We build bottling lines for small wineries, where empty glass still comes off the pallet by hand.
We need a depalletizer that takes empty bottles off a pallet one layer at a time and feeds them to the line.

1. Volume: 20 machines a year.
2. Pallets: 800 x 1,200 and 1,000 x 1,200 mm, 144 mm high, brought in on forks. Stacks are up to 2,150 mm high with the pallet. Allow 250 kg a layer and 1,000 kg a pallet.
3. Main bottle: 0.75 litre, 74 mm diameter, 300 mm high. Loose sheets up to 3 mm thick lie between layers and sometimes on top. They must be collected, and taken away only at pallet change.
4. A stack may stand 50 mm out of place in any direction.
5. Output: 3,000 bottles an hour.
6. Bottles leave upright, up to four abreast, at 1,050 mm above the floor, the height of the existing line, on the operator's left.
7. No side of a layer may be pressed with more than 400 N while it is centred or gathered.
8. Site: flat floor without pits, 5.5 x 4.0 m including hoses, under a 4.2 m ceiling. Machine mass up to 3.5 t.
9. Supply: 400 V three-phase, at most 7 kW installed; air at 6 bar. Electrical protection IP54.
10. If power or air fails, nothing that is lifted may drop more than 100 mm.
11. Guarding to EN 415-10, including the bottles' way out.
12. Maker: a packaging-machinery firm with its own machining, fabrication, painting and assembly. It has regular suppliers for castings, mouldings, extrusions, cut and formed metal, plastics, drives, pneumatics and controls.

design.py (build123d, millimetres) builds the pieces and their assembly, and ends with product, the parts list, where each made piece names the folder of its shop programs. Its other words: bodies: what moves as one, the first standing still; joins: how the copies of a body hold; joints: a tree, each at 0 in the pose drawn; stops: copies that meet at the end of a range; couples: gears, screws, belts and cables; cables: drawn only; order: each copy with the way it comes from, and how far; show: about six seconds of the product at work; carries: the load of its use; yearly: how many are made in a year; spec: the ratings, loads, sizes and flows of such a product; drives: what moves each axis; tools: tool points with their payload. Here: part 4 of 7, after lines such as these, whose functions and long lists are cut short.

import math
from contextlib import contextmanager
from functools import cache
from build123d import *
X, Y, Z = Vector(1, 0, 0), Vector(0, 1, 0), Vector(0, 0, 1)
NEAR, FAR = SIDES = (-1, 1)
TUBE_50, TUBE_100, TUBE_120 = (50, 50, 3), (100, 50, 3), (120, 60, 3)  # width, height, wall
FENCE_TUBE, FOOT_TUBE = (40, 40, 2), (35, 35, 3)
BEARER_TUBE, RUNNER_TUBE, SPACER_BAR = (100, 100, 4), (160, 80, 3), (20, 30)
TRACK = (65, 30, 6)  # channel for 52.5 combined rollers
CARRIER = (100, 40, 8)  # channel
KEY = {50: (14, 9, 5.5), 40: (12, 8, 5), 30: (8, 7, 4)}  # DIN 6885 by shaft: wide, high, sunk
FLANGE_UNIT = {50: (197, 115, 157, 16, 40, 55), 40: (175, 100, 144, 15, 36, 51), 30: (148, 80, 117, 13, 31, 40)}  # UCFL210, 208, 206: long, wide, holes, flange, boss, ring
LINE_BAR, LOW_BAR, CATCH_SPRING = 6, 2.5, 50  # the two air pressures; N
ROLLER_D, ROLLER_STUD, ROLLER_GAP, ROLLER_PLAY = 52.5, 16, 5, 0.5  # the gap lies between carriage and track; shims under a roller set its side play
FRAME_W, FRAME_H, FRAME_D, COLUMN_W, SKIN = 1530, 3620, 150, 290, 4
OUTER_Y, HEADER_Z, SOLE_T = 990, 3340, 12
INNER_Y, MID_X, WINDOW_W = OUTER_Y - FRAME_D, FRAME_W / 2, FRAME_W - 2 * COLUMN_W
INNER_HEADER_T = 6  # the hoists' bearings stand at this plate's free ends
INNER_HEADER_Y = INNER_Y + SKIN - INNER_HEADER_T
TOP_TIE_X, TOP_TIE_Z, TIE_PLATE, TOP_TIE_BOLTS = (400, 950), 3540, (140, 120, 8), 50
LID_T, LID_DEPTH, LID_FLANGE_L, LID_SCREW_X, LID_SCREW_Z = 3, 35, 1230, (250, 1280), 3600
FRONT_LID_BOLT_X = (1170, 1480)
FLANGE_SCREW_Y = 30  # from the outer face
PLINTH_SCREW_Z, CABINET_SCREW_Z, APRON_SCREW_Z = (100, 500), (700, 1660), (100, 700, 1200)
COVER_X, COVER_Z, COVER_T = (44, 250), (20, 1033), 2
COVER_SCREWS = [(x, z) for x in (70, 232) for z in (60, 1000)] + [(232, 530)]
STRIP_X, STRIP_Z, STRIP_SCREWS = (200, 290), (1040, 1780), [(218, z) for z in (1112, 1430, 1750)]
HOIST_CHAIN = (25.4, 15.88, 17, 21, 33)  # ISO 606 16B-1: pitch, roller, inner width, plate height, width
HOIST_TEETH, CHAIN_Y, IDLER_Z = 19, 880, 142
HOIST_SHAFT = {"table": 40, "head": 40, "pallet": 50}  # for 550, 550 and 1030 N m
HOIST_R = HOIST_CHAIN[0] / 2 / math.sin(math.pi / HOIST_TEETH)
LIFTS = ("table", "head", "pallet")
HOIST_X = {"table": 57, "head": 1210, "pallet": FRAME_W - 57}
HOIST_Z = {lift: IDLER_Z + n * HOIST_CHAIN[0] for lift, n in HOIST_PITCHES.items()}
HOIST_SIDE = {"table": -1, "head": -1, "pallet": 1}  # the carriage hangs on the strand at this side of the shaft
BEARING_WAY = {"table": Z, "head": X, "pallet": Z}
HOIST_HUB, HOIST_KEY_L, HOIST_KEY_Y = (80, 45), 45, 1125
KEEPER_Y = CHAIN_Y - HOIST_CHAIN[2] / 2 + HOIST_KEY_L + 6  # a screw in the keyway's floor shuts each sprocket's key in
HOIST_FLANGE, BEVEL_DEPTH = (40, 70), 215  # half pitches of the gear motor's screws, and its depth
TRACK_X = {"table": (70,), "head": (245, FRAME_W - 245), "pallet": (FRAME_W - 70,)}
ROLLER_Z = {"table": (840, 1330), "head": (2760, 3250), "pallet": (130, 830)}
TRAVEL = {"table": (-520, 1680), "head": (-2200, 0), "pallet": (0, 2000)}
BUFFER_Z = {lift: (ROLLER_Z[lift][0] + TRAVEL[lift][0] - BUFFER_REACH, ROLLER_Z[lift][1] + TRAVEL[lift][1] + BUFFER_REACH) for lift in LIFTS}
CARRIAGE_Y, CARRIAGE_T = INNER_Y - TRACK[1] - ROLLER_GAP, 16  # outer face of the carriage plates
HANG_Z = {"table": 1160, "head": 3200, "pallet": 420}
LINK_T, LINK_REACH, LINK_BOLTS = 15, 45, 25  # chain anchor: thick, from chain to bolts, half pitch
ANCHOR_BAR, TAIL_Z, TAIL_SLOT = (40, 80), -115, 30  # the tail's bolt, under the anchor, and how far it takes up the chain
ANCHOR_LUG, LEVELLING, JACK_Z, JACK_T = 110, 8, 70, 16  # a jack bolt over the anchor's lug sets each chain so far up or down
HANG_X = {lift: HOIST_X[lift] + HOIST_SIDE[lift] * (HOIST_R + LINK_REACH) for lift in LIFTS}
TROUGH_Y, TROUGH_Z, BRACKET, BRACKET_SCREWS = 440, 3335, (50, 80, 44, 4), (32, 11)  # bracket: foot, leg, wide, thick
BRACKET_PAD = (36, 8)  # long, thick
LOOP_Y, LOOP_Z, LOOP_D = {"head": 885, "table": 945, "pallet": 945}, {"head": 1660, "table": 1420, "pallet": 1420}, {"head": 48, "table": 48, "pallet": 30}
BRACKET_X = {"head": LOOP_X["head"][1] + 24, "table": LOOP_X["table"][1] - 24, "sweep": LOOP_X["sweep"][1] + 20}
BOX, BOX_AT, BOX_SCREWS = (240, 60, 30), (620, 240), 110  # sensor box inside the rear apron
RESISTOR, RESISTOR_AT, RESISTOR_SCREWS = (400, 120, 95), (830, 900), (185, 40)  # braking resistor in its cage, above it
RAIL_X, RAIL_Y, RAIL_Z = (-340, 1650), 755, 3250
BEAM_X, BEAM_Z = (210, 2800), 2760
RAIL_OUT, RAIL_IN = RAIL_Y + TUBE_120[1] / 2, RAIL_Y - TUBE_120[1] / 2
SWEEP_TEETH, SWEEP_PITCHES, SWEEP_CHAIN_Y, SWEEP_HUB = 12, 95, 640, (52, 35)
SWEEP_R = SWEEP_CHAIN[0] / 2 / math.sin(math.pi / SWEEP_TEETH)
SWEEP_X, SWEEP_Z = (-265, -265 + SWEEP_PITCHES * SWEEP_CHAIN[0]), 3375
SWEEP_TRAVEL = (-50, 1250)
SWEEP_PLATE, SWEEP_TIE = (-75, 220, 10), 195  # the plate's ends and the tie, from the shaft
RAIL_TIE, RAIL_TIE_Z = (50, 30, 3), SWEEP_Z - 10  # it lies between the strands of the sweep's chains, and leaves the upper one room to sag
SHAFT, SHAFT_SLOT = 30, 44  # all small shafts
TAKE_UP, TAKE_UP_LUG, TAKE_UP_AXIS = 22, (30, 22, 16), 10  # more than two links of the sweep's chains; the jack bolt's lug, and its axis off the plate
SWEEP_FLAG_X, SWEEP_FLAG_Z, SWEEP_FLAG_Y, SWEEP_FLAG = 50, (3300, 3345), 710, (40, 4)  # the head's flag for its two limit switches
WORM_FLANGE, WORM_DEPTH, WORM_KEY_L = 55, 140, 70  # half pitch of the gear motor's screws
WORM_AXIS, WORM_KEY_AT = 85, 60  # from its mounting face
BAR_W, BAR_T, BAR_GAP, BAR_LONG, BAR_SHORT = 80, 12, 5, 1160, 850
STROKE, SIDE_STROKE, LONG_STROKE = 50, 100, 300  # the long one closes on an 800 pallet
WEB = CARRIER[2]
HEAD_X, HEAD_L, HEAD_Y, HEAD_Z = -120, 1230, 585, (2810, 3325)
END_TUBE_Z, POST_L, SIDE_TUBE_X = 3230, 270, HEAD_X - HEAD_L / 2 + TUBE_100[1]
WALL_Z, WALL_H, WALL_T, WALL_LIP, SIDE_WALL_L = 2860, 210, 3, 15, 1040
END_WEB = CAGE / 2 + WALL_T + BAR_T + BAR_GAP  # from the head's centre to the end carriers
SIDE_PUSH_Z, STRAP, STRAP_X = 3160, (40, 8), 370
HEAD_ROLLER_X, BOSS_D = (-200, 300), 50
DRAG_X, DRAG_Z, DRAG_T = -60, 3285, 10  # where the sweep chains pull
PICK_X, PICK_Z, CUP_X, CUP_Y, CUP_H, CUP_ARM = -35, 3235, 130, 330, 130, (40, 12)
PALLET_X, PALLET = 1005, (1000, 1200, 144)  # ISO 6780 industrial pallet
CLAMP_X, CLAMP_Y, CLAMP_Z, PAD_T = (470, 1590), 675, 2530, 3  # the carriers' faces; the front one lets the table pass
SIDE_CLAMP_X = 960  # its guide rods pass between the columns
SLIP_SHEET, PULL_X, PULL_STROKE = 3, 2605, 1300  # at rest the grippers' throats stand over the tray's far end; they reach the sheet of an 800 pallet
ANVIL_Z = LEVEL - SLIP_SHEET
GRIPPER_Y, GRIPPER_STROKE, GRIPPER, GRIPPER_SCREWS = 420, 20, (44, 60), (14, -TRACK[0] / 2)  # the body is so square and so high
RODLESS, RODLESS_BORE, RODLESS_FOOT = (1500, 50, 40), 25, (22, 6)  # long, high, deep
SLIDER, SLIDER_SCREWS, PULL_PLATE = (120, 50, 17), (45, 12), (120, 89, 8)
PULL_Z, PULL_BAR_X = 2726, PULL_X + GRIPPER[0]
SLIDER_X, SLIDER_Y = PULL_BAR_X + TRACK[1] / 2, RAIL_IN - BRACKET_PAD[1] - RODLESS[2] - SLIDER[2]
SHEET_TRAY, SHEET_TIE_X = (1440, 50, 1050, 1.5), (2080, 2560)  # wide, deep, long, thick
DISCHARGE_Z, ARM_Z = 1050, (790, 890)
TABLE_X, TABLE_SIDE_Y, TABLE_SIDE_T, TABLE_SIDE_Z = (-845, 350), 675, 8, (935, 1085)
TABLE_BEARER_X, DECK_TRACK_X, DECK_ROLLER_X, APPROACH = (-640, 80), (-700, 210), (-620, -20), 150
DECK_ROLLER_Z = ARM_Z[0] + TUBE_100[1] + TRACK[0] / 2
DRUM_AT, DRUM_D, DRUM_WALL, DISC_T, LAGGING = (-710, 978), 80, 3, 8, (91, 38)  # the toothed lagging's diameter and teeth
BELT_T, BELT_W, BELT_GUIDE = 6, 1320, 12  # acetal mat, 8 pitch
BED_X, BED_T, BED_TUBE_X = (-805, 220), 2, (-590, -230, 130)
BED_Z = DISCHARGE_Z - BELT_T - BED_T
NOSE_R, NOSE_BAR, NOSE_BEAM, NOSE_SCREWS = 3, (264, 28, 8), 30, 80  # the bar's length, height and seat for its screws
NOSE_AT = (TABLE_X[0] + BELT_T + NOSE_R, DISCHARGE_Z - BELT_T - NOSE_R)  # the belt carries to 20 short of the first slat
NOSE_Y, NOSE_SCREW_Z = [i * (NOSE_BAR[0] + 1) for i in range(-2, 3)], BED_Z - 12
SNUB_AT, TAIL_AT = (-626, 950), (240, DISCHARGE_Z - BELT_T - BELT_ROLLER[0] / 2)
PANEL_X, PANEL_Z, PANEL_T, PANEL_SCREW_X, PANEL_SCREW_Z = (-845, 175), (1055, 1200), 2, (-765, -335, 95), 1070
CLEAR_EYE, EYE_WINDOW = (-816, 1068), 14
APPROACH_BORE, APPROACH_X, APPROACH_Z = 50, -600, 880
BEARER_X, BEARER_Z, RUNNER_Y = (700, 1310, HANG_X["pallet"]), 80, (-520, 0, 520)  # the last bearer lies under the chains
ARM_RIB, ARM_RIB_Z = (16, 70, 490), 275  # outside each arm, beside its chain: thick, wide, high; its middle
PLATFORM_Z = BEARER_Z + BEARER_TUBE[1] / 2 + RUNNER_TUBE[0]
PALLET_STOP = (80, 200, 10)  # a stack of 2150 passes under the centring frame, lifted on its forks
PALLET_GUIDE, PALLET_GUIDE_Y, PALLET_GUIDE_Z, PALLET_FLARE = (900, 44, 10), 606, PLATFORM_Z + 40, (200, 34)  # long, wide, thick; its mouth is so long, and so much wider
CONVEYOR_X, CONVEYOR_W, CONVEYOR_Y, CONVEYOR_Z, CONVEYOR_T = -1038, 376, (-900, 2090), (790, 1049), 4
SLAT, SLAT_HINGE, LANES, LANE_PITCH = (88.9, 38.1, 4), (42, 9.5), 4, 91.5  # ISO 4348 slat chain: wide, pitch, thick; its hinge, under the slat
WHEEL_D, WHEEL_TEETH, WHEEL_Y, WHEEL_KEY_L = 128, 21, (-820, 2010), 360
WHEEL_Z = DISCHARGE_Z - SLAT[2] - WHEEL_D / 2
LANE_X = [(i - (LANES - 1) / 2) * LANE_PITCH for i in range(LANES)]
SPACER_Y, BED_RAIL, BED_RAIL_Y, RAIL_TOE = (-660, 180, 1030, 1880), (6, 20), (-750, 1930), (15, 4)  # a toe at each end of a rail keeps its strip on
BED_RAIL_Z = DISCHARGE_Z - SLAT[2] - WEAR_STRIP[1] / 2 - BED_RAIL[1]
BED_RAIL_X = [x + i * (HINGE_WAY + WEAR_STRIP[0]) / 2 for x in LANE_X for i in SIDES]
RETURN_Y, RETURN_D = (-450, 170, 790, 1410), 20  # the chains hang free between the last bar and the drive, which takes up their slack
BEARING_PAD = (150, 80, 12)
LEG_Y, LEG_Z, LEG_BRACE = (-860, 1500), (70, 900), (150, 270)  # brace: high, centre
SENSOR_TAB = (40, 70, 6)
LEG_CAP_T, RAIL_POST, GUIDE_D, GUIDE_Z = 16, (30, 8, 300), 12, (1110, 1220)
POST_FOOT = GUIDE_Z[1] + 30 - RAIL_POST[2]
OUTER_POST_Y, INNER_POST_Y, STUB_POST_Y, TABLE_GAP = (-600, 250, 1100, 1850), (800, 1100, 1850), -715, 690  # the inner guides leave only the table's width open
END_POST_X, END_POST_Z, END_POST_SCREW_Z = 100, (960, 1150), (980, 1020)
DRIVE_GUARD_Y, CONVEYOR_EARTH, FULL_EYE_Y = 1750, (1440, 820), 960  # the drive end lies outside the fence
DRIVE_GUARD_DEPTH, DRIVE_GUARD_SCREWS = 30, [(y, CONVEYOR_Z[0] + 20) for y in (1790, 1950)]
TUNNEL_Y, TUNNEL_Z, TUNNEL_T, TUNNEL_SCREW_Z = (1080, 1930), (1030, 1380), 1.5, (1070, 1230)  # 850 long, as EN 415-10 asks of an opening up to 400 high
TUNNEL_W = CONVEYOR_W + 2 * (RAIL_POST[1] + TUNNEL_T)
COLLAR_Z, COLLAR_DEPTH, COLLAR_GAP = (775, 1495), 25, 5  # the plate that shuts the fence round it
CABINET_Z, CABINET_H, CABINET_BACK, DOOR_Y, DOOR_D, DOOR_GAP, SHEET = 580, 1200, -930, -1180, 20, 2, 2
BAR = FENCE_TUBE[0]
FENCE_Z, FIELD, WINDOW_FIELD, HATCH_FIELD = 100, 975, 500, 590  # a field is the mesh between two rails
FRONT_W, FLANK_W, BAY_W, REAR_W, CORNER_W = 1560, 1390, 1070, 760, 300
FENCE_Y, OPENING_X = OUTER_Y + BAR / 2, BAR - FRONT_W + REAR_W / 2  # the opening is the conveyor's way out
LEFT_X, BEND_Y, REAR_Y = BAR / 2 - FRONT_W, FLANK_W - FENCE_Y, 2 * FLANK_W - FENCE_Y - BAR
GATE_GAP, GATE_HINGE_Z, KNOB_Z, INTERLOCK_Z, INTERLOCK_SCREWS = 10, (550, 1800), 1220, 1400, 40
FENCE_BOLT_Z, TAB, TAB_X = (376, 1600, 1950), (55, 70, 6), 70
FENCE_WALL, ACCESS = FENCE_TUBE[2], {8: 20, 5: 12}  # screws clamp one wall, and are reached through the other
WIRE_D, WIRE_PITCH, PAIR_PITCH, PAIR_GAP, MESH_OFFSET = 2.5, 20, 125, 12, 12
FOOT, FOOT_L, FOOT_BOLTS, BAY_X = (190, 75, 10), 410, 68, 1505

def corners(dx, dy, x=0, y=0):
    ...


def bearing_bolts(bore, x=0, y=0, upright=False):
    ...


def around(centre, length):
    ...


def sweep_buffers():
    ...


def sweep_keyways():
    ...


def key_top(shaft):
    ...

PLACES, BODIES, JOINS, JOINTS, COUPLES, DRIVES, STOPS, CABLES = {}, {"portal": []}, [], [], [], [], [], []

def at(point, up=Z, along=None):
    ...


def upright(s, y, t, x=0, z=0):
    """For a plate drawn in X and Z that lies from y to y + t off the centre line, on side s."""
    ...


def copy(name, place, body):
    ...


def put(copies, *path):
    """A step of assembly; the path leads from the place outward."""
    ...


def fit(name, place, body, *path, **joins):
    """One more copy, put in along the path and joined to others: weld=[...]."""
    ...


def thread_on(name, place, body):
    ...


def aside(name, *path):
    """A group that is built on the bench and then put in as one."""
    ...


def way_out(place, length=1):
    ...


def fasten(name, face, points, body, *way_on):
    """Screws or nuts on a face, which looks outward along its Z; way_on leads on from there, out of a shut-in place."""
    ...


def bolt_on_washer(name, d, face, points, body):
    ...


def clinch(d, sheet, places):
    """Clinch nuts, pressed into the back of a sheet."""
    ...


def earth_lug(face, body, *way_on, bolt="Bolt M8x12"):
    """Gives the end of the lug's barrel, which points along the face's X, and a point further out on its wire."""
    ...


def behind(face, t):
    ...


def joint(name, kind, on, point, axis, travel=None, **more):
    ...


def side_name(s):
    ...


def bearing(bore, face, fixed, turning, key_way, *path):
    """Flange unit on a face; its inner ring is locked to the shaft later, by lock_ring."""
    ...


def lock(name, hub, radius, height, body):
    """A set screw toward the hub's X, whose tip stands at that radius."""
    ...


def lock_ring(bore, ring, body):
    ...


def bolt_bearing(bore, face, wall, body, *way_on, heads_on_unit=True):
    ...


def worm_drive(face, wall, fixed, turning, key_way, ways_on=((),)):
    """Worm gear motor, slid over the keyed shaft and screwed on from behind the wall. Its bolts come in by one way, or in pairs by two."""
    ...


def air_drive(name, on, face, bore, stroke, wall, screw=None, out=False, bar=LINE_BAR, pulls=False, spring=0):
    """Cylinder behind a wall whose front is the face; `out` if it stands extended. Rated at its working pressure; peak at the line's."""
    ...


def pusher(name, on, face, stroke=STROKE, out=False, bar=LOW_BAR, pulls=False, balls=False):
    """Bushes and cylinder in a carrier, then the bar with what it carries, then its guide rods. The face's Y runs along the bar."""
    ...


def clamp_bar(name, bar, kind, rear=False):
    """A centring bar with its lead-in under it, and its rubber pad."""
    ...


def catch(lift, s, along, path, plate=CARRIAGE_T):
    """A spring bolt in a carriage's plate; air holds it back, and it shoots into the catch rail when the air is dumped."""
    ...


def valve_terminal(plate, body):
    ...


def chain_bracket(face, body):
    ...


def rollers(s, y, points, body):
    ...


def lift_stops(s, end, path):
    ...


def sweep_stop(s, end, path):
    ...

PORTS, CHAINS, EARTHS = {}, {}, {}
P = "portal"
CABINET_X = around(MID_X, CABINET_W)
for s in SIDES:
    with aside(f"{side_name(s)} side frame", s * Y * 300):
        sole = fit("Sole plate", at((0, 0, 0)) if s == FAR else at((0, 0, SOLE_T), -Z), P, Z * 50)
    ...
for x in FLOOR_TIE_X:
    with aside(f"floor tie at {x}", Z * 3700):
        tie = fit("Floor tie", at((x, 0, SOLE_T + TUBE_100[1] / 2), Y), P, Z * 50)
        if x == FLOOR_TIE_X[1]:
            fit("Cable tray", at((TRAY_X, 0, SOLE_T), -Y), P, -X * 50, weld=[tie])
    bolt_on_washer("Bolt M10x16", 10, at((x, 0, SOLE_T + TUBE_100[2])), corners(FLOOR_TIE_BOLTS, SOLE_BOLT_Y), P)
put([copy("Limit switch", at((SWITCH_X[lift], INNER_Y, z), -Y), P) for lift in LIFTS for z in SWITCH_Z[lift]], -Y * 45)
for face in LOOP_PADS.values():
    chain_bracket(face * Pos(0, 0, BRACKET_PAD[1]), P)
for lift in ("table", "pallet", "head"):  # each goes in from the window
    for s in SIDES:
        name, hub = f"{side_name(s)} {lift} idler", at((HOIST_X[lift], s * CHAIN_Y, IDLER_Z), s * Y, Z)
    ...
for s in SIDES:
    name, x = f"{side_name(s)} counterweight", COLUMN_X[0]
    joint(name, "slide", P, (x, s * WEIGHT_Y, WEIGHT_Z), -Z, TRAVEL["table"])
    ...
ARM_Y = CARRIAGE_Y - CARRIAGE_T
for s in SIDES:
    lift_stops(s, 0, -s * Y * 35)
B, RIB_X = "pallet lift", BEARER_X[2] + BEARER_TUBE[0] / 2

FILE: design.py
with aside("pallet platform", Z * FRAME_H):
    bearers = [fit("Pallet bearer", at((x, -ARM_Y, BEARER_Z), Y), B, Z * 150) for x in BEARER_X]
    for s in SIDES:
        arm = fit("Pallet arm", upright(s, ARM_Y, CARRIAGE_T), B, s * Y * 50, weld=bearers)
        fit("Arm rib", at((RIB_X - ARM_RIB[0] / 2, s * (CARRIAGE_Y + ARM_RIB[1] / 2), ARM_RIB_Z), s * Z), B, s * Y * 50, weld=[arm])
        stands = [fit("Guide stand", at((x, s * (PALLET_GUIDE_Y + PALLET_GUIDE[1] / 2), 0), X), B, Z * 50, weld=[bearer]) for x, bearer in zip(BEARER_X[:2], bearers)]
        fit("Pallet guide", at((PALLET_X - PALLET_GUIDE[0] / 2, s * PALLET_GUIDE_Y, PALLET_GUIDE_Z + PALLET_GUIDE[2] * (s == NEAR)), s * Z), B, Z * 50, weld=stands)
    for y in RUNNER_Y:
        runner = fit("Pallet runner", at((PALLET_X - PALLET[0] / 2, y, PLATFORM_Z - RUNNER_TUBE[0] / 2), X, Z), B, Z * 50, weld=bearers[:2])
        fit("Pallet stop", at((PALLET_X - PALLET[0] / 2 - PALLET_STOP[2], y, PLATFORM_Z - RUNNER_TUBE[0]), X), B, -X * 50, weld=[runner])
    for s in SIDES:
        rollers(s, CARRIAGE_Y, [(TRACK_X["pallet"][0], z) for z in ROLLER_Z["pallet"]], B)
        catch("pallet", s, s * Z, -s * Y * 50)
    chain_bracket(at((RIB_X, LOOP_Y["head"] - LOOP_D["pallet"] / 2, ARM_RIB_Z), X, -Y), B)

# ---------------------------------------------------------------- table: a deck that rolls on a carriage
B, D = "table lift", "table approach"
DECK_Y = TABLE_SIDE_Y + TABLE_SIDE_T
DECK_TRACK_Y, BEARER_TOP = DECK_Y + ROLLER_GAP + TRACK[1], ARM_Z[0] + TUBE_100[1]
with aside("table", Z * FRAME_H):
    bearers = [fit("Table bearer", at((x, -ARM_Y, BEARER_TOP - TUBE_100[1] / 2), Y), B, Z * 100) for x in TABLE_BEARER_X]
    for s in SIDES:
        fit("Deck track", at((0, s * DECK_TRACK_Y, DECK_ROLLER_Z), X, s * Z), B, Z * 50, weld=bearers)
    for s in SIDES:
        fit("Table arm", upright(s, ARM_Y, CARRIAGE_T), B, s * Y * 50, weld=bearers)
    fit("Cylinder lug", at((APPROACH_X - WEB, 0, APPROACH_Z), X), B, Z * 50, weld=bearers[:1])
    TABLE_VALVES = at((TABLE_BEARER_X[0] - 10, 300, BEARER_TOP), Z, Y)
    fit("Valve plate", TABLE_VALVES, B, Z * 50, weld=bearers[:1])
    valve_terminal(TABLE_VALVES, B)
    chain_bracket(at((BRACKET_X["table"], CARRIAGE_Y, sum(ARM_Z) / 2), Y, -X), B)
    air_drive(D, B, at((APPROACH_X, 0, APPROACH_Z), X, -Z), APPROACH_BORE, APPROACH, WEB, "Screw M8x20", pulls=True)
    for s in SIDES:
        rollers(s, CARRIAGE_Y, [(TRACK_X["table"][0], z) for z in ROLLER_Z["table"]], B)
    with aside("deck", X * 1100):
        push_x = APPROACH_X + BAR_GAP + BAR_T + TUBE_50[0] / 2
        tubes = [fit("Deck tube", at((x, -TABLE_SIDE_Y, BED_Z - TUBE_50[0] / 2), Y), D, Z * 100) for x in BED_TUBE_X]
        tubes.append(fit("Nose beam", at((BED_X[0] + NOSE_BEAM / 2, 0, BED_Z - NOSE_BEAM / 2), -Y), D, Z * 100))
        tubes.append(fit("Deck tube", at((push_x, -TABLE_SIDE_Y, APPROACH_Z), Y), D, -Z * 100))
        sides = [fit("Deck side", upright(s, TABLE_SIDE_Y, TABLE_SIDE_T), D, s * Y * 50, weld=tubes) for s in SIDES]
        fit("Push lug", at((APPROACH_X + BAR_GAP, 0, APPROACH_Z), X), D, -X * 50, weld=tubes[4:])
        bed = fit("Bed", at((0, 0, BED_Z)), D, Z * 100, weld=tubes[:4])
        for s in SIDES:
            fit("Belt guide", at((BED_X[0], s * (TABLE_SIDE_Y - BELT_GUIDE / 2), DISCHARGE_Z - BELT_T / 2), X), D, Z * 100, weld=[bed])
        fit("Dead plate", at((TABLE_X[1], 0, DISCHARGE_Z), -Y, -X), D, Z * 100, weld=sides)
        put([copy("Nose bar", at((NOSE_AT[0], y, NOSE_AT[1]), -Y), D) for y in NOSE_Y], -X * 50)
        fasten("Screw M5x16", at((BED_X[0] - NOSE_BAR[2], 0, NOSE_SCREW_Z), -X), [(y + i * NOSE_SCREWS, 0) for y in NOSE_Y for i in SIDES], D, -X * 30)
        DRUM, face = at((DRUM_AT[0], 0, DRUM_AT[1]), Y, Z), at((DRUM_AT[0], -DECK_Y, DRUM_AT[1]), -Y)
        fasten("Bolt M14x35", behind(face, TABLE_SIDE_T), bearing_bolts(SHAFT), D, -Z * 400)  # for the drum's bearing; their heads lie beside the belt's edge
        with aside("table belt", -Z * 200):
            shaft, drum = fit("Drum drive shaft", DRUM, "table belt", Z * 50), fit("Drum tube", DRUM, "table belt", -Y * 1500)
            for s in SIDES:
                fit("Drum disc", at((DRUM_AT[0], s * (BELT_W / 2 - DISC_T - 4), DRUM_AT[1]), s * Y), "table belt", s * Y * 240, weld=[shaft, drum])
            lagging = fit("Drum lagging", DRUM, "table belt", -Y * 1500, glue=[drum])
        ring = bearing(SHAFT, face, D, "table belt", -Z, -Y * 60)
        fasten("Nut M14", face * Pos(0, 0, FLANGE_UNIT[SHAFT][3]), bearing_bolts(SHAFT), D)
        lock_ring(SHAFT, ring, "table belt")
        joint("table belt", "hinge", D, DRUM.position, -Y)
        shells = {}
        for name, (x, z), path in (("snub roller", SNUB_AT, [-X * 5, -Z * 200]), ("tail roller", TAIL_AT, [-Z * 200])):
            shells[name] = copy("Belt roller", at((x, 0, z), Y), name)
            put([shells[name], copy("Roller spindle", at((x, 0, z), Y), D)], *path)
            for s in SIDES:
                bolt_on_washer("Bolt M10x25", 10, at((x, s * DECK_Y, z), s * Y), [(0, 0)], D)
            joint(name, "hinge", D, (x, 0, z), -Y)
        TABLE_EYE = at((CLEAR_EYE[0], DECK_Y, CLEAR_EYE[1]), Y)
        fit("Photocell", TABLE_EYE, D, Y * 30)
        for s in SIDES:
            fit("Side panel", at((sum(PANEL_X) / 2, s * (TABLE_SIDE_Y - PANEL_T), PANEL_Z[1]), s * X, -Z), D, Z * 150)
            fasten("Screw M6x10", at((0, s * (TABLE_SIDE_Y - PANEL_T), PANEL_SCREW_Z), -s * Y), [(x, 0) for x in PANEL_SCREW_X], D)
            rollers(s, DECK_Y, [(x, DECK_ROLLER_Z) for x in DECK_ROLLER_X], D)
            fasten("Roller nut", at((0, s * TABLE_SIDE_Y, DECK_ROLLER_Z), -s * Y), [(x, 0) for x in DECK_ROLLER_X], D)
    for s in SIDES:
        catch("table", s, s * X, X * 100)
    fit("Key 8x70", DRUM * Pos(0, 0, DECK_Y + WORM_KEY_AT), "table belt", Z * 30)
    TABLE_MOTOR = DRUM * Pos(0, 0, DECK_Y)
    pair = worm_drive(TABLE_MOTOR, TABLE_SIDE_T, D, "table belt", Z, [[-X * 2 * WORM_FLANGE, -Z * 400], [-Z * 400]])  # its bolts go in past the drum
    DRIVES.append({"joint": "table belt", "by": pair, "rated": 83, "peak": 125, "speed": 280, "brake": True})
    belt = thread_on("Table belt", at((0, 0, 0), -Y), D)  # it is closed by a hinge pin
    COUPLES += [{"follows": name, "drive": "table belt", "between": [shell, lagging], "belt": belt, **({"crossed": True} if name == "snub roller" else {})} for name, shell in shells.items()]

# ---------------------------------------------------------------- head lift, with the centring frame under it and the head in its rails
B, H = "head lift", "sweep"
CHEEK_Y, BOSS_Y = HEAD_Y + WEB, RAIL_IN - TRACK[1] - ROLLER_GAP
LOBE_X = SWEEP_X[1] - FLANGE_UNIT[SHAFT][0] / 2  # where a take-up bolt bears on its bearing
TAKE_UP_X = LOBE_X - TAKE_UP / 2 - 4 - TAKE_UP_LUG[2]

with aside("head lift", Z * 1300):
    BEAM_UNDER, TRAY_Z = BEAM_Z - TUBE_120[0] / 2, CLAMP_Z + CARRIER[0] / 2
    HANGER_Z, RODLESS_X = BEAM_UNDER - POST_L, SLIDER_X - PULL_STROKE / 2
    crosses = [fit("Cross carrier" if i < 0 else "Rear cross carrier", at((x, 0, CLAMP_Z), -i * Y, -Z), B, Z * 150) for x, i in zip(CLAMP_X, SIDES)]
    tray_ties = [fit("Tray tie", at((x, TUBE_50[0] / 2 - RAIL_Y, TRAY_Z - BAR / 2), Y), B, Z * 150) for x in SHEET_TIE_X]
    plates = []
    for s in SIDES:
        fit("Side carrier", at((SIDE_CLAMP_X, s * CLAMP_Y, CLAMP_Z), X, -s * Z), B, Z * 150, weld=crosses)
        hangers = [fit("Hanger", at((x + i * CARRIER[1] / 2, s * RAIL_Y, HANGER_Z)), B, s * Y * 50, weld=[cross]) for x, i, cross in zip(CLAMP_X, SIDES, crosses)]
        hangers += [fit("Tray hanger", at((x, s * RAIL_Y, TRAY_Z - BAR)), B, s * Y * 50, weld=[tie]) for x, tie in zip(SHEET_TIE_X, tray_ties)]
        beam = fit("Lower beam", at((BEAM_X[0], s * RAIL_Y, BEAM_Z), X, Z), B, Z * 50, weld=hangers)
        for x in around(RODLESS_X, RODLESS[0] + RODLESS_FOOT[0]):
            fit("Bracket pad", at((x - BRACKET_SCREWS[0], s * RAIL_IN, PULL_Z), -s * Y), B, -s * Y * 50, weld=[beam])
        posts = [fit(post, upright(s, RAIL_OUT, CARRIAGE_Y - RAIL_OUT), B, s * Y * 50, weld=[beam]) for post in ("Catch post", "Hanging post")]
        rail = fit("Rail", at((RAIL_X[0], s * RAIL_Y, RAIL_Z), X, Z), B, Z * 150, weld=posts)
        fit("Sweep track", at((0, s * RAIL_IN, RAIL_Z), X, s * Z), B, Z * 150, weld=[rail])
        front = upright(s, RAIL_OUT, SWEEP_PLATE[2], SWEEP_X[0], SWEEP_Z)
        plates.append([fit("Motor plate" if s == NEAR else "Bearing plate", front, B, s * Y * 50, weld=[rail]),
                       fit("Bearing plate", at((SWEEP_X[1], min(s * RAIL_OUT, s * (RAIL_OUT + SWEEP_PLATE[2])), SWEEP_Z), Y, -X), B, s * Y * 50, weld=[rail])])
        fit("Take-up lug", at((TAKE_UP_X, s * (RAIL_OUT - TAKE_UP_AXIS), SWEEP_Z), X, s * Z), B, -s * Y * 50, weld=plates[-1][1:])
    fit("Sheet tray", at((CLAMP_X[1], 0, TRAY_Z), X), B, X * 1300, weld=[crosses[1], *tray_ties])
    RAIL_TIE_X = (SWEEP_X[0] + SWEEP_TIE, SWEEP_X[1] - SWEEP_TIE)
    ties = [fit("Rail tie", at((x, -RAIL_OUT, RAIL_TIE_Z), Y), B, Z * 150, weld=pair) for x, pair in zip(RAIL_TIE_X, zip(*plates))]
    fit("Chain trough", at((sum(RAIL_TIE_X) / 2, TROUGH_Y, TROUGH_Z), X), B, Z * 150, weld=ties)
    LIFT_VALVES, STACK_EYE = at((700, RAIL_Y, RAIL_Z + TUBE_120[0] / 2)), at((PALLET_X, RAIL_Y, BEAM_UNDER), -Y, -X)  # it looks across under the walls
    fit("Valve plate", LIFT_VALVES, B, Z * 50, weld=[rail])
    fit("Sensor tab", STACK_EYE, B, -Z * 50, weld=[beam])
    SWEEP_EYES = [at((SWEEP_FLAG_X + end - SENSOR_TAB[1] + 20, SWEEP_FLAG_Y + 35 + SENSOR_TAB[2], RAIL_Z + (TUBE_120[0] + SENSOR_TAB[0]) / 2), -Y, -Z) for end in SWEEP_TRAVEL]
    for tab in SWEEP_EYES:
        fit("Sensor tab", tab, B, -Y * 50, weld=[rail])
    LIFT_PAD = at((BRACKET_X["head"], RAIL_OUT, BEAM_Z), Y)
    fit("Bracket pad", LIFT_PAD, B, Y * 50, weld=[beam])
    valve_terminal(LIFT_VALVES, B)
    fit("Photocell", STACK_EYE * Pos(0, SENSOR_TAB[1] - 20, SENSOR_TAB[2]), B, -Y * 30)
    put([copy("Limit switch", tab * Pos(0, SENSOR_TAB[1] - 20, SENSOR_TAB[2]), B) for tab in SWEEP_EYES], -Y * 30)

    for name, i, x in zip(("front clamp", "rear clamp"), SIDES, CLAMP_X):
        with pusher(name, B, at((x, 0, CLAMP_Z), -i * X, Z), STROKE if i < 0 else LONG_STROKE, balls=i > 0) as bar:
            clamp_bar(name, bar, "Long", rear=i > 0)
    for s in SIDES:
        name = f"{side_name(s)} clamp"
        with pusher(name, B, at((SIDE_CLAMP_X, s * CLAMP_Y, CLAMP_Z), -s * Y, Z), SIDE_STROKE) as bar:
            clamp_bar(name, bar, "Short")
        catch("head", s, s * X, -s * Y * 50, CARRIAGE_Y - RAIL_OUT)
        rollers(s, CARRIAGE_Y, [(x, z) for x in TRACK_X["head"] for z in ROLLER_Z["head"]], B)
        sweep_stop(s, 1, X * 100)

    S = "sheet puller"
    for s in SIDES:
        feet = at((RODLESS_X, s * (RAIL_IN - BRACKET_PAD[1]), PULL_Z), -s * Y)
        pair = [copy("Rodless cylinder", feet, B), copy("Slider", feet * Pos(PULL_STROKE / 2, 0, RODLESS[2]), S)]
        put(pair, -s * Y * 50)
        fasten("Screw M6x12", feet * Pos(0, 0, RODLESS_FOOT[1]), corners((RODLESS[0] + RODLESS_FOOT[0]) / 2, BRACKET_SCREWS[1]), B, -s * Y * 100, Z * 800)
    joint(S, "slide", B, (SLIDER_X, 0, PULL_Z), -X, (0, PULL_STROKE))
    DRIVES.append({"joint": S, "by": pair, **{rating: round(math.pi / 2 * RODLESS_BORE ** 2 * bar / 10) for rating, bar in (("rated", LOW_BAR), ("peak", LINE_BAR))}, "speed": 500, "brake": True})
    with aside(S, X * 300):
        beam = fit("Puller bar", at((PULL_BAR_X, 0, ANVIL_Z - TRACK[0] / 2), Y, Z), S, Z * 50)
        for s in SIDES:
            fit("Puller plate", upright(s, SLIDER_Y - PULL_PLATE[2], PULL_PLATE[2], SLIDER_X, PULL_Z), S, s * Y * 50, weld=[beam])
        for s in SIDES:
            jaw, anvil = f"{side_name(s)} sheet gripper", at((PULL_X, s * GRIPPER_Y, ANVIL_Z))
            pair = [copy("Sheet gripper", anvil, S), copy("Gripper jaw", anvil, jaw)]
            put(pair, -X * 60)
            fasten("Screw M5x12", at((PULL_BAR_X + TRACK[2], s * GRIPPER_Y, ANVIL_Z + GRIPPER_SCREWS[1]), X), [(i * GRIPPER_SCREWS[0], 0) for i in SIDES], S, X * 30)
            joint(jaw, "slide", S, (anvil * Pos(GRIPPER[0] / 2, 0, 0)).position, -Z, (0, GRIPPER_STROKE))
            DRIVES.append({"joint": jaw, "by": pair, "rated": 245, "peak": 245, "speed": 100})
    for s in SIDES:
        fasten("Screw M6x16", at((SLIDER_X, s * (SLIDER_Y - PULL_PLATE[2]), PULL_Z), -s * Y), corners(*SLIDER_SCREWS), S)

    with aside("head", -X * 1200):
        SIDE_TUBE_Z = HEAD_Z[1] - TUBE_100[0] / 2
        ends, bottoms = [], []
        for i in SIDES:
            x = HEAD_X + i * (HEAD_L - TUBE_50[0]) / 2
            bottoms.append(fit("Head carrier" if i < 0 else "Rear head carrier", at((HEAD_X + i * END_WEB, 0, WALL_Z), -i * Y, -Z), H, -Z * 150))
            posts = [fit("Post", at((x, y, WALL_Z + CARRIER[0] / 2)), H, Z * 50, weld=bottoms[-1:]) for y in (TUBE_50[0] / 2 - HEAD_Y, 0, HEAD_Y - TUBE_50[0] / 2)]
            ends.append(fit("Head end tube", at((x, -HEAD_Y, END_TUBE_Z), Y, Z), H, Z * 50, weld=posts))
        tubes = [fit("Head side tube", at((SIDE_TUBE_X, s * (HEAD_Y - TUBE_100[1] / 2), SIDE_TUBE_Z), X, Z), H, Z * 150, weld=ends) for s in SIDES]
        fit("Short carrier", at((PICK_X, 0, PICK_Z), -Y), H, Z * 150, weld=tubes)
        for s, side_tube in zip(SIDES, tubes):
            cheek = fit("Head cheek", upright(s, HEAD_Y, WEB, HEAD_X), H, s * Y * 50, weld=[side_tube, *ends, *bottoms])
            for x in HEAD_ROLLER_X:
                fit("Roller boss", at((x, s * CHEEK_Y, RAIL_Z), s * Y), H, s * Y * 50, weld=[cheek])
            boss = fit("Drag boss", at((DRAG_X, s * CHEEK_Y, DRAG_Z), s * Y), H, s * Y * 50, weld=[cheek])
            CHAINS["sweep", s] = {"load": fit("Drag link", upright(s, SWEEP_CHAIN_Y - DRAG_T / 2, DRAG_T, DRAG_X, DRAG_Z), H, s * Y * 50, weld=[boss])}
        HEAD_PAD = at((BRACKET_X["sweep"], HEAD_Y - TUBE_100[1] / 2, HEAD_Z[1]))
        fit("Sweep flag", at((SWEEP_FLAG_X, SWEEP_FLAG_Y, SWEEP_FLAG_Z[0]), -X, -Y), H, Y * 50, weld=[cheek])
        fit("Bracket pad", HEAD_PAD, H, Z * 50, weld=tubes[1:])
        HEAD_VALVES = at((HEAD_X + HEAD_L / 2, 250, END_TUBE_Z), X)
        fit("Valve plate", HEAD_VALVES, H, X * 50, weld=ends[1:])
        valve_terminal(HEAD_VALVES, H)
        with pusher("sheet picker", H, at((PICK_X, 0, PICK_Z), -Z), bar=LINE_BAR, pulls=True) as bar:
            beam = fit("Short push bar", bar, "sheet picker", Z * 50)
            ARM_TOP = PICK_Z - BAR_GAP - BAR_T
            for s in SIDES:
                fit("Cup arm", at((PICK_X, s * CUP_Y, ARM_TOP), X, -Y), "sheet picker", -Z * 50, weld=[beam])
            put([copy("Suction cup", at((x, y, ARM_TOP - CUP_ARM[1])), "sheet picker") for x, y in corners(CUP_X, CUP_Y, PICK_X)], -Z * 30)
        for name, i, stroke in (("front wall", -1, STROKE), ("rear wall", 1, LONG_STROKE)):  # both close with the same low force; the rear one's rod is then locked, and pushes the layer
            with pusher(name, H, at((HEAD_X + i * END_WEB, 0, WALL_Z), -i * X, Z), stroke, balls=i > 0) as bar:
                beam = fit("Long push bar", bar, name, Z * 50)
                fit("End wall", bar * Pos(0, BAR_T + WALL_T, 0) * Rot(0, 0, 180), name, -i * X * 50, weld=[beam])
        for s in SIDES:
            name, y = f"{side_name(s)} wall", CHEEK_Y + BAR_GAP + STROKE
            with pusher(name, H, at((HEAD_X, s * CHEEK_Y, SIDE_PUSH_Z), s * Y, Z), out=True, pulls=True, balls=True) as bar:
                bars = [fit("Short push bar", bar, name, Z * 50), fit("Wall bar", Pos(0, 0, WALL_Z - SIDE_PUSH_Z) * bar, name, -Z * 50)]
                fit("Side wall", Pos(0, 0, WALL_Z - SIDE_PUSH_Z) * bar * Pos(0, -WALL_T, 0), name, -s * Y * 50, weld=bars[1:])
                for i in SIDES:
                    fit("Wall strap", at((HEAD_X + i * STRAP_X, s * (y + BAR_T + STRAP[1] / 2), WALL_Z - BAR_W / 2 + 10)), name, s * Y * 50, weld=bars)
            rollers(s, BOSS_Y, [(x, RAIL_Z) for x in HEAD_ROLLER_X], H)
    for s in SIDES:
        sweep_stop(s, 0, -X * 100)
    chain_bracket(HEAD_PAD * Pos(0, 0, BRACKET_PAD[1]), H)

    for x, name, shaft, ends, way in ((SWEEP_X[0], "sweep shaft", "Sweep shaft", SIDES[1:], -X), (SWEEP_X[1], "sweep return shaft", "Sweep return shaft", SIDES, X)):
        faces = [at((x, s * RAIL_OUT, SWEEP_Z), -s * Y) for s in ends]
        with aside(name, Z * 150):
            fit(shaft, at((x, 0, SWEEP_Z), Y, way), name, Z * 50)
            put([copy("Key 8x35", at((x, sum(keyway) / 2, SWEEP_Z), Y, way), name) for keyway in sweep_keyways()], way * 30)
            for s in SIDES:
                hub = at((x, s * SWEEP_CHAIN_Y, SWEEP_Z), s * Y, way)
                CHAINS["sweep", s][name] = fit("Sweep sprocket", hub, name, s * Y * 330)
                lock("Set screw M6x8", hub, key_top(SHAFT), SWEEP_HUB[1] / 2, name)
            for face in faces:
                lock_ring(SHAFT, bearing(SHAFT, face, B, name, Z, way_out(face, -60)), name)
        for face in faces:
            bolt_bearing(SHAFT, face, SWEEP_PLATE[2], B, heads_on_unit=False)
        joint(name, "hinge", B, (x, 0, SWEEP_Z), -Y)
    for s in SIDES:
        with aside(f"{side_name(s)} take-up bolt", -X * 33, Z * 100):
            fit("Bolt M10x50", at((LOBE_X - 50, s * (RAIL_OUT - TAKE_UP_AXIS), SWEEP_Z), -X), B, Z * 50)
            fit("Nut M10", at((TAKE_UP_X, s * (RAIL_OUT - TAKE_UP_AXIS), SWEEP_Z), -X), B, X * 50)
    SWEEP_MOTOR = at((SWEEP_X[0], -RAIL_OUT - SWEEP_PLATE[2], SWEEP_Z), -Y)
    fit("Key 8x70", at((SWEEP_MOTOR * Pos(0, 0, WORM_KEY_AT)).position, Y, -X), "sweep shaft", -X * 30)
    DRIVES.append({"joint": H, "by": worm_drive(SWEEP_MOTOR, SWEEP_PLATE[2], B, "sweep shaft", -X), "rated": 2250, "peak": 3400, "speed": 180, "brake": True})
    for s in SIDES:
        chain = CHAINS["sweep", s]
        chain["chain"] = thread_on("Sweep chain", at((SWEEP_X[0], s * SWEEP_CHAIN_Y, SWEEP_Z), Y, -X), B)
    joint(H, "slide", B, (HEAD_X, 0, RAIL_Z), X, SWEEP_TRAVEL)
    near, far = CHAINS["sweep", NEAR], CHAINS["sweep", FAR]
    COUPLES += [{"follows": "sweep shaft", "drive": H, "ratio": math.degrees(1 / SWEEP_R), "between": [near["sweep shaft"], near["load"]], "belt": near["chain"]},
                *({"follows": "sweep return shaft", "drive": "sweep shaft", "ratio": 1, "between": [c["sweep return shaft"], c["sweep shaft"]], "belt": c["chain"]} for c in (near, far))]

chain_bracket(LIFT_PAD * Pos(0, 0, BRACKET_PAD[1]), B)

# ---------------------------------------------------------------- top ties, hoist shafts, gear motors and chains
for s in SIDES:
    lift_stops(s, 1, Z * 800)
for x in TOP_TIE_X:
    with aside(f"top tie at {x}", Z * 200):
        tie = fit("Top tie", at((x, TIE_PLATE[2] - INNER_HEADER_Y, TOP_TIE_Z), Y, Z), P, Z * 50)
        for s in SIDES:
            fit("Tie plate", at((x, s * INNER_HEADER_Y, TOP_TIE_Z), -s * Y), P, s * Y * 50, weld=[tie])
    for s in SIDES:
        face = at((x, s * (INNER_HEADER_Y - TIE_PLATE[2]), TOP_TIE_Z), -s * Y)
        fasten("Bolt M12x30", face, [(i * TOP_TIE_BOLTS, 0) for i in SIDES], P)
        fasten("Nut M12", behind(face, TIE_PLATE[2] + INNER_HEADER_T), [(i * TOP_TIE_BOLTS, 0) for i in SIDES], P)
HOIST_DRIVE = {"table": ("Hoist gear motor", 7100, 190), "head": ("Hoist gear motor", 7100, 190), "pallet": ("Pallet gear motor", 13300, 100)}  # N, mm/s
for lift in LIFTS:
    name, body, x, z, side, bore = f"{lift} shaft", f"{lift} lift", HOIST_X[lift], HOIST_Z[lift], HOIST_SIDE[lift], HOIST_SHAFT[lift]
    near = (at((x, -INNER_HEADER_Y, z), Y, BEARING_WAY[lift]), INNER_HEADER_T) if lift == "pallet" else (at((x, -OUTER_Y, z), -Y, BEARING_WAY[lift]), SKIN)
    rings = []
    for face, thick in (near, (at((x, INNER_HEADER_Y, z), -Y, BEARING_WAY[lift]), INNER_HEADER_T)):
        rings.append(bearing(bore, face, P, name, Z, way_out(face, 30)))
        bolt_bearing(bore, face, thick, P, heads_on_unit=lift != "pallet")  # the pallet's longer bolts point away from its chains
    hubs = {s: at((x, s * CHAIN_Y, z), s * Y, Z) for s in SIDES}
    sprocket, shaft, screw = ("Pallet sprocket", "Pallet hoist shaft", "Set screw M8x12") if lift == "pallet" else ("Hoist sprocket", "Hoist shaft", "Set screw M8x16")
    for s in SIDES:
        CHAINS[lift, s]["sprocket"] = fit(sprocket, hubs[s], name, Z * 300)
    fit(shaft, at((x, 0, z), Y, Z), name, Y * 2100)
    for s in SIDES:
        fit(f"Key {KEY[bore][0]}x{HOIST_KEY_L}", hubs[s] * Pos(0, 0, (HOIST_KEY_L - HOIST_CHAIN[2]) / 2), name, s * Y * (HOIST_KEY_L + 4), Z * 200)
        lock(screw, hubs[s], key_top(bore), HOIST_HUB[1] / 2, name)
        fasten("Screw M6x10", at((x, s * KEEPER_Y, z + bore / 2 - KEY[bore][2])), [(0, 0)], name, Z * 200)
    for ring in rings:
        lock_ring(bore, ring, name)
    joint(body, "slide", P, (TRACK_X[lift][-1], 0, HANG_Z[lift]), Z, TRAVEL[lift], **({"after": {"table lift": TRAVEL["table"][0]}} if lift == "head" else {}))
    joint(name, "hinge", P, (x, 0, z), Y)
    for s in SIDES:
        chain = CHAINS[lift, s]
        spacer = at((HANG_X[lift], s * CARRIAGE_Y, HANG_Z[lift]), s * Y, -s * X)
        link = at((HANG_X[lift] - side * LINK_REACH, s * CHAIN_Y + side * LINK_T / 2, HANG_Z[lift]), -side * Y, side * X)
        outside = spacer * Pos(0, 0, CHAIN_Y + LINK_T / 2 - CARRIAGE_Y)
        jack = at((HANG_X[lift], s * CHAIN_Y, HANG_Z[lift] + JACK_Z), Z, s * X)
        away = [s * Y * 10, side * X * 200]
        with aside(f"{side_name(s)} {lift} spacer", *([Z * 250] if lift == "pallet" else []), *away):
            block = fit("Anchor spacer", spacer, body, Z * 50)
            fit("Jack plate", jack, body, Z * 50, weld=[block])
            with aside(f"{side_name(s)} {lift} jack bolt", Z * 35):
                fit("Bolt M12x50", jack * Pos(0, 0, ANCHOR_LUG / 2 - JACK_Z + 50), body, Z * 50)
                fit("Nut M12", jack * Pos(0, 0, JACK_T), body, -Z * 50)
        chain["load"] = fit("Lift anchor", link, body, -Z * 45, *away)
        bolt_on_washer("Bolt M12x100", 12, outside, [(0, i * LINK_BOLTS) for i in SIDES], body)
        fit("Chain tail", link, body, *away)
        bolt_on_washer("Bolt M12x35", 12, outside, [(0, TAIL_Z)], body)
        chain["chain"] = thread_on("Head chain" if lift == "head" else "Hoist chain", at((x, s * CHAIN_Y, z), Y, Z), P)
        COUPLES.append({"follows": f"{side_name(s)} {lift} idler", "drive": name, "between": [chain["idler"], chain["sprocket"]], "belt": chain["chain"]})
        if "weight" in chain:
            COUPLES.append({"follows": f"{side_name(s)} counterweight", "drive": body, "ratio": 1, "between": [chain["weight"], chain["load"]], "belt": chain["chain"]})
    COUPLES.append({"follows": name, "drive": body, "ratio": -side * math.degrees(1 / HOIST_R), "between": [chain["sprocket"], chain["load"]], "belt": chain["chain"]})
    fit(f"Key {KEY[bore][0]}x{2 * HOIST_KEY_L}", at((x, HOIST_KEY_Y, z), Y, Z), name, Z * 30)
    motor, force, speed = HOIST_DRIVE[lift]
    face = at((x, OUTER_Y, z), Y, X)
    pair = [copy(motor, face, P), copy(f"{motor} output", at((x, OUTER_Y, z), Y, Z), name)]
    put(pair, Y * 250)
    fasten("Bolt M12x20", behind(face, SKIN), corners(*HOIST_FLANGE), P)
    DRIVES.append({"joint": body, "by": pair, "rated": force, "peak": 1.5 * force, "speed": speed, "brake": True})
for s in SIDES:
    faces = [(at((0, s * OUTER_Y, LID_SCREW_Z), s * Y), SKIN, 6, "Screw M6x12", LID_SCREW_X),
             (at((0, s * INNER_HEADER_Y, LID_SCREW_Z), -s * Y), INNER_HEADER_T, 6, "Screw M6x16", LID_SCREW_X)]
    if s == NEAR:
        faces[0] = (*faces[0][:2], 8, "Bolt M8x16", FRONT_LID_BOLT_X)
    with aside(f"{side_name(s)} lid", Z * 60):
        lid = fit("Front header lid" if s == NEAR else "Header lid", at((MID_X, s * (OUTER_Y - FRAME_D / 2), FRAME_H), -Z), P, Z * 60)
        for face, thick, d, _, xs in faces:
            clinch(d, lid, [behind(face, thick + LID_T) * Pos(x, 0) for x in xs])
    for face, _, _, screw, xs in faces:
        fasten(screw, face, [(x, 0) for x in xs], P)


def list_stops(name, travel, roller_points, buffer_points):
    """At each end of a slide's travel a roller meets a buffer."""
    for end, *points in zip(travel, roller_points, buffer_points):
        pair = [min(enumerate(PLACES[piece], 1), key=lambda c: (c[1].position - point).length)[0] for piece, point in zip(("Track roller", "Buffer"), points)]
        STOPS.append({"joint": name, "at": end, "between": [f"Track roller-{pair[0]}", f"Buffer-{pair[1]}"]})


for lift in LIFTS:
    list_stops(f"{lift} lift", TRAVEL[lift], *([(TRACK_X[lift][0], CARRIAGE_Y, z) for z in heights[lift]] for heights in (ROLLER_Z, BUFFER_Z)))
list_stops(H, SWEEP_TRAVEL, *([(x, BOSS_Y, RAIL_Z) for x in xs] for xs in (HEAD_ROLLER_X, sweep_buffers())))

# ---------------------------------------------------------------- discharge conveyor
SIDE_X = {i: CONVEYOR_X + i * CONVEYOR_W / 2 for i in SIDES}
with aside("conveyor", -X * 600):
    spacers = [fit("Conveyor spacer", at((SIDE_X[-1] + CONVEYOR_T, y, BED_RAIL_Z - SPACER_BAR[1] / 2), X), P, Z * 100) for y in SPACER_Y]
    bed_rails = [fit("Bed rail", at((CONVEYOR_X + x - BED_RAIL[0] / 2, 0, BED_RAIL_Z), X), P, Z * 100, weld=spacers) for x in BED_RAIL_X]
    spacers += [fit("Return bar", at((SIDE_X[-1] + CONVEYOR_T, y, WHEEL_Z - WHEEL_D / 2 - SLAT[2] - RETURN_D / 2), X), P, -Z * 100) for y in RETURN_Y]
    ends = [fit("Conveyor end", at((CONVEYOR_X, y, CONVEYOR_Z[1]), -i * X, -Z), P, i * Y * 50) for i, y in zip(SIDES, CONVEYOR_Y)]
    sides = {i: fit("Conveyor side", at((min(x, x - i * CONVEYOR_T), 0, 0), X), P, i * X * 50, weld=spacers + ends) for i, x in SIDE_X.items()}
    for y, i in ((WHEEL_Y[0], -1), (WHEEL_Y[0], 1), (WHEEL_Y[1], 1)):
        fit("Bearing pad", at((SIDE_X[i], y, WHEEL_Z), i * X), P, i * X * 50, weld=[sides[i]])
    for y in LEG_Y:
        legs = [fit("Conveyor leg", at((x + i * TUBE_50[0] / 2, y, LEG_Z[0])), P, i * X * 50, weld=[sides[i]]) for i, x in SIDE_X.items()]
        fit("Leg brace", at((CONVEYOR_X, y - 15, LEG_BRACE[1]), X, -Z), P, -Y * 100, weld=legs)
        for (i, x), leg in zip(SIDE_X.items(), legs):
            fit("Leg cap", at((x + i * TUBE_50[0] / 2, y, LEG_Z[0] - LEG_CAP_T)), P, -Z * 30, weld=[leg])
    for i, ys, guide, start, run in ((-1, OUTER_POST_Y, "Outer guide", CONVEYOR_Y[0] + 30, Y), (1, INNER_POST_Y, "Inner guide", TABLE_GAP, Z), (1, [STUB_POST_Y], "Stub guide", CONVEYOR_Y[0] + GUIDE_D, Y)):
        posts = [fit("Guide post", at((SIDE_X[i] + i * RAIL_POST[1] / 2, y, POST_FOOT), Z, Y), P, i * X * 50, weld=[sides[i]]) for y in ys]
        for z in GUIDE_Z:
            fit(guide, at((SIDE_X[i] - i * GUIDE_D / 2, start, z), run), P, -i * X * 50, weld=posts)
    FULL_EYE = at((SIDE_X[-1] - SENSOR_TAB[2], FULL_EYE_Y, CONVEYOR_Z[1] - 20), X)
    fit("Sensor tab", FULL_EYE, P, -X * 50, weld=[sides[-1]])
    for k, (x, y) in enumerate(((x + i * TUBE_50[0] / 2, y) for i, x in SIDE_X.items() for y in LEG_Y), 1):
        with aside(f"conveyor foot {k}", -Z * 70):
            fit("Levelling foot", at((x, y, 0)), P, Z * 50)
            fit("Foot nut", at((x, y, LEG_Z[0] - LEG_CAP_T), -Z), P, Z * 70)
    face = at((SIDE_X[1], *CONVEYOR_EARTH), X, -Z)
    EARTHS["conveyor"] = earth_lug(face, P, bolt="Bolt M8x16")
    fasten("Nut M8", behind(face, CONVEYOR_T), [(0, 0)], P)
    fit("Photocell", behind(FULL_EYE * Pos(0, SENSOR_TAB[1] - 20, 0), 0), P, -X * 30)
    wheels = []
    for y, name, shaft, ends in ((WHEEL_Y[1], "conveyor", "Conveyor drive shaft", SIDES[1:]), (WHEEL_Y[0], "conveyor tail shaft", "Conveyor tail shaft", SIDES)):
        hubs = [at((CONVEYOR_X + x, y, WHEEL_Z), X, Z) for x in LANE_X]
        wheels.append([fit("Slat sprocket", hub, name, -Z * 300) for hub in hubs][0])
        with aside(name, -X * 500):
            fit(shaft, at((CONVEYOR_X, y, WHEEL_Z), X, Z), name, Z * 50)
            fit(f"Key 8x{WHEEL_KEY_L}", at((CONVEYOR_X, y, WHEEL_Z), X, Z), name, Z * 30)
        for hub in hubs:
            lock("Set screw M6x8", hub, key_top(SHAFT), 23, name)
        for i in ends:
            face = at((SIDE_X[i] + i * BEARING_PAD[2], y, WHEEL_Z), i * X)
            ring = bearing(SHAFT, face, P, name, -Z, i * X * 70)
            fasten("Bolt M14x25", face * Pos(0, 0, FLANGE_UNIT[SHAFT][3]), bearing_bolts(SHAFT), P)
            lock_ring(SHAFT, ring, name)
        joint(name, "hinge", P, (CONVEYOR_X, y, WHEEL_Z), -X)
    fit("Key 8x70", at((SIDE_X[-1] - WORM_KEY_AT, WHEEL_Y[1], WHEEL_Z), X, Z), "conveyor", Z * 30)
    CONVEYOR_MOTOR = at((SIDE_X[-1], WHEEL_Y[1], WHEEL_Z), -X, Y)
    DRIVES.append({"joint": "conveyor", "by": worm_drive(CONVEYOR_MOTOR, CONVEYOR_T, P, "conveyor", Z, [[-Z * 400]]), "rated": 83, "peak": 125, "speed": 280, "brake": True})
    for x, rail in zip(BED_RAIL_X, bed_rails):
        fit("Wear strip", at((CONVEYOR_X + x, 0, BED_RAIL_Z + BED_RAIL[1])), P, Z * 20, clamp=[rail])
    slats = thread_on("Slat chains", at((CONVEYOR_X, sum(WHEEL_Y) / 2, WHEEL_Z), X), P)
    COUPLES.append({"follows": "conveyor tail shaft", "drive": "conveyor", "between": wheels[::-1], "belt": slats})
    fit("Drive guard", at((CONVEYOR_X, 0, CONVEYOR_Z[0]), Y, -X), P, -Z * 50)
    for i, x in SIDE_X.items():
        put([copy("Screw M6x10", at((x, y, z), i * X), P) for y, z in DRIVE_GUARD_SCREWS], i * X * 15)
    with aside("end guide", Z * 300):
        posts = [fit("End post", at((CONVEYOR_X + i * END_POST_X, CONVEYOR_Y[0] - RAIL_POST[1] / 2, 0)), P, -Y * 50) for i in SIDES]
        fit("End guide", at((SIDE_X[-1] + 20, CONVEYOR_Y[0] + GUIDE_D / 2, GUIDE_Z[0]), X), P, Y * 50, weld=posts)
    fasten("Screw M6x12", at((CONVEYOR_X, CONVEYOR_Y[0] - RAIL_POST[1], 0), -Y), [(i * END_POST_X, z) for i in SIDES for z in END_POST_SCREW_Z], P)
    with aside("tunnel", Z * 700):
        tunnel = fit("Tunnel", at((CONVEYOR_X, 0, TUNNEL_Z[1]), Y), P, Z * 50)
        fit("Tunnel collar", at((OPENING_X, REAR_Y - COLLAR_DEPTH / 2, 0)), P, -Y * 700, weld=[tunnel])
    for i in SIDES:
        put([copy("Screw M6x8", at((CONVEYOR_X + i * TUNNEL_W / 2, y, z), i * X), P) for y in OUTER_POST_Y[2:] for z in TUNNEL_SCREW_Z], i * X * 15)

# ---------------------------------------------------------------- covers
FACE = at((0, -OUTER_Y, 0), -Y)


def screw_to_columns(s, heights, *way_on):
    for i, x in zip(SIDES, CABINET_X):
        put([copy("Shim", at((x, s * (OUTER_Y - FLANGE_SCREW_Y), z), i * X), P) for z in heights], s * Y * 80)
        put([copy("Screw M6x12", at((x - i * SHEET, s * (OUTER_Y - FLANGE_SCREW_Y), z), -i * X), P) for z in heights], -i * X * 100, *way_on)


SENSOR_BOX, RESISTOR_SEAT = (at((x, OUTER_Y - SHEET, z), -Y) for x, z in (BOX_AT, RESISTOR_AT))
with aside("rear apron", Y * 100):
    fit("Rear apron", at((MID_X, OUTER_Y, 0), Z, -X), P, Y * 100)
    fit("Sensor box", SENSOR_BOX, P, -Y * 30)
    fasten("Screw M5x8", behind(SENSOR_BOX, SHEET), [(i * BOX_SCREWS, 0) for i in SIDES], P)
    fit("Braking resistor", RESISTOR_SEAT, P, -Y * 30)
    fasten("Screw M6x10", behind(RESISTOR_SEAT, SHEET), corners(*RESISTOR_SCREWS), P)
screw_to_columns(FAR, APRON_SCREW_Z)
for name, screws in (("Service cover", COVER_SCREWS), ("Cabinet strip", STRIP_SCREWS)):
    fit(name, FACE, P, -Y * 30)
    fasten("Screw M6x10", FACE * Pos(0, 0, COVER_T), screws, P)

# ---------------------------------------------------------------- guards
WIDTHS = {"Front": FRONT_W, "Flank": FLANK_W, "Bay": BAY_W, "Rear": REAR_W, "Corner": CORNER_W}
MESHES = {"Front mesh": (FRONT_W, FIELD), "Flank mesh": (FLANK_W, FIELD), "Bay mesh": (BAY_W, FIELD), "Rear mesh": (REAR_W, FIELD),
          "Corner mesh": (CORNER_W, FIELD), "Window mesh": (BAY_W, WINDOW_FIELD), "Hatch mesh": (REAR_W, HATCH_FIELD)}


def panel(name, start, along, kind, holes, *path, stiles=("Stile", "Stile"), meshes=None, tabs=(), facing=1, body=P):
    """A welded guard from the middle of its first stile. holes: the way of each stile's bolt holes; tabs: stile, piece, place and way."""
    wide, start = WIDTHS[kind], Vector(start)
    with aside(name, *path):
        stiles = [fit(stile, at(start + along * u, Z, way), body, along * i * 50) for stile, u, way, i in zip(stiles, (0, wide - BAR), holes, SIDES)]
        meshes, z, rails = meshes or [f"{kind} mesh"] * 2, [BAR / 2], []
        for mesh in meshes:
            z.append(z[-1] + MESHES[mesh][1] + BAR)
        normal = Z.cross(along)
        for height in z:
            rails.append(fit(f"{kind} rail", at(start + along * BAR / 2 + Z * height, along), body, normal * 60, weld=stiles))
        for k, mesh in enumerate(meshes):
            corner = start + along * BAR / 2 + Z * (z[k] + BAR / 2) + normal * (facing * MESH_OFFSET - WIRE_D / 2)
            fit(mesh, at(corner, Z, along), body, normal * facing * 30, weld=rails[k:k + 2] + stiles)
        for k, piece, place, way in tabs:
            fit(piece, place, body, way * 30, weld=[stiles[k]])

def column_tabs(s, x, way, heights, stile_index):
    """Tabs that reach from a stile's edge at x along the column's face; on the service cover they stand further out."""
    return [(stile_index, "Fence tab", at((x, s * (OUTER_Y + COVER_T * ((s, way, z) == (NEAR, X, FENCE_BOLT_Z[0]))), z), s * Y, way), way) for z in heights]


def wall_screws(name, point, way, heights, body=P):
    """From inside a stile through its wall toward `way`; the point is the stile's middle. Where a foot's post lies in it, through that too."""
    for z in heights:
        walls = FENCE_WALL + FOOT_TUBE[2] * (z < FOOT_L)
        put([copy(name, at(Vector(*point, z) + way * (BAR / 2 - walls), -way), body)], -way * (BAR + 20))


def screw_tabs(tabs, x):
    for _, _, place, _ in tabs:
        y = abs(place.position.Y)
        fasten("Bolt M8x20" if y > OUTER_Y else "Bolt M8x16", at((x, place.position.Y, place.position.Z), way_out(place)) * Pos(0, 0, TAB[2]), [(0, 0)], P)


def bolt_stiles(point, way, heights, stiles):
    """With a nut outside the stile, or inside a second one."""
    wall_screws("Bolt M8x16", point, way, heights)
    for z in heights:
        put([copy("Nut M8", at(Vector(*point, z) + way * (BAR / 2 + (stiles - 1) * FENCE_WALL), way), P)], way * 150)


TAB_HEIGHTS = FENCE_BOLT_Z[::2]
LATCH_Y = CORNER_W - BAR - FENCE_Y
GATE_Y, GATE_AXIS = LATCH_Y + BAR + GATE_GAP, (LEFT_X - BAR / 2 - 8, BEND_Y - (BAR + GATE_GAP) / 2)
BAY_END, HATCH_END = BAY_X + FRONT_W - BAR / 2, LEFT_X + REAR_W
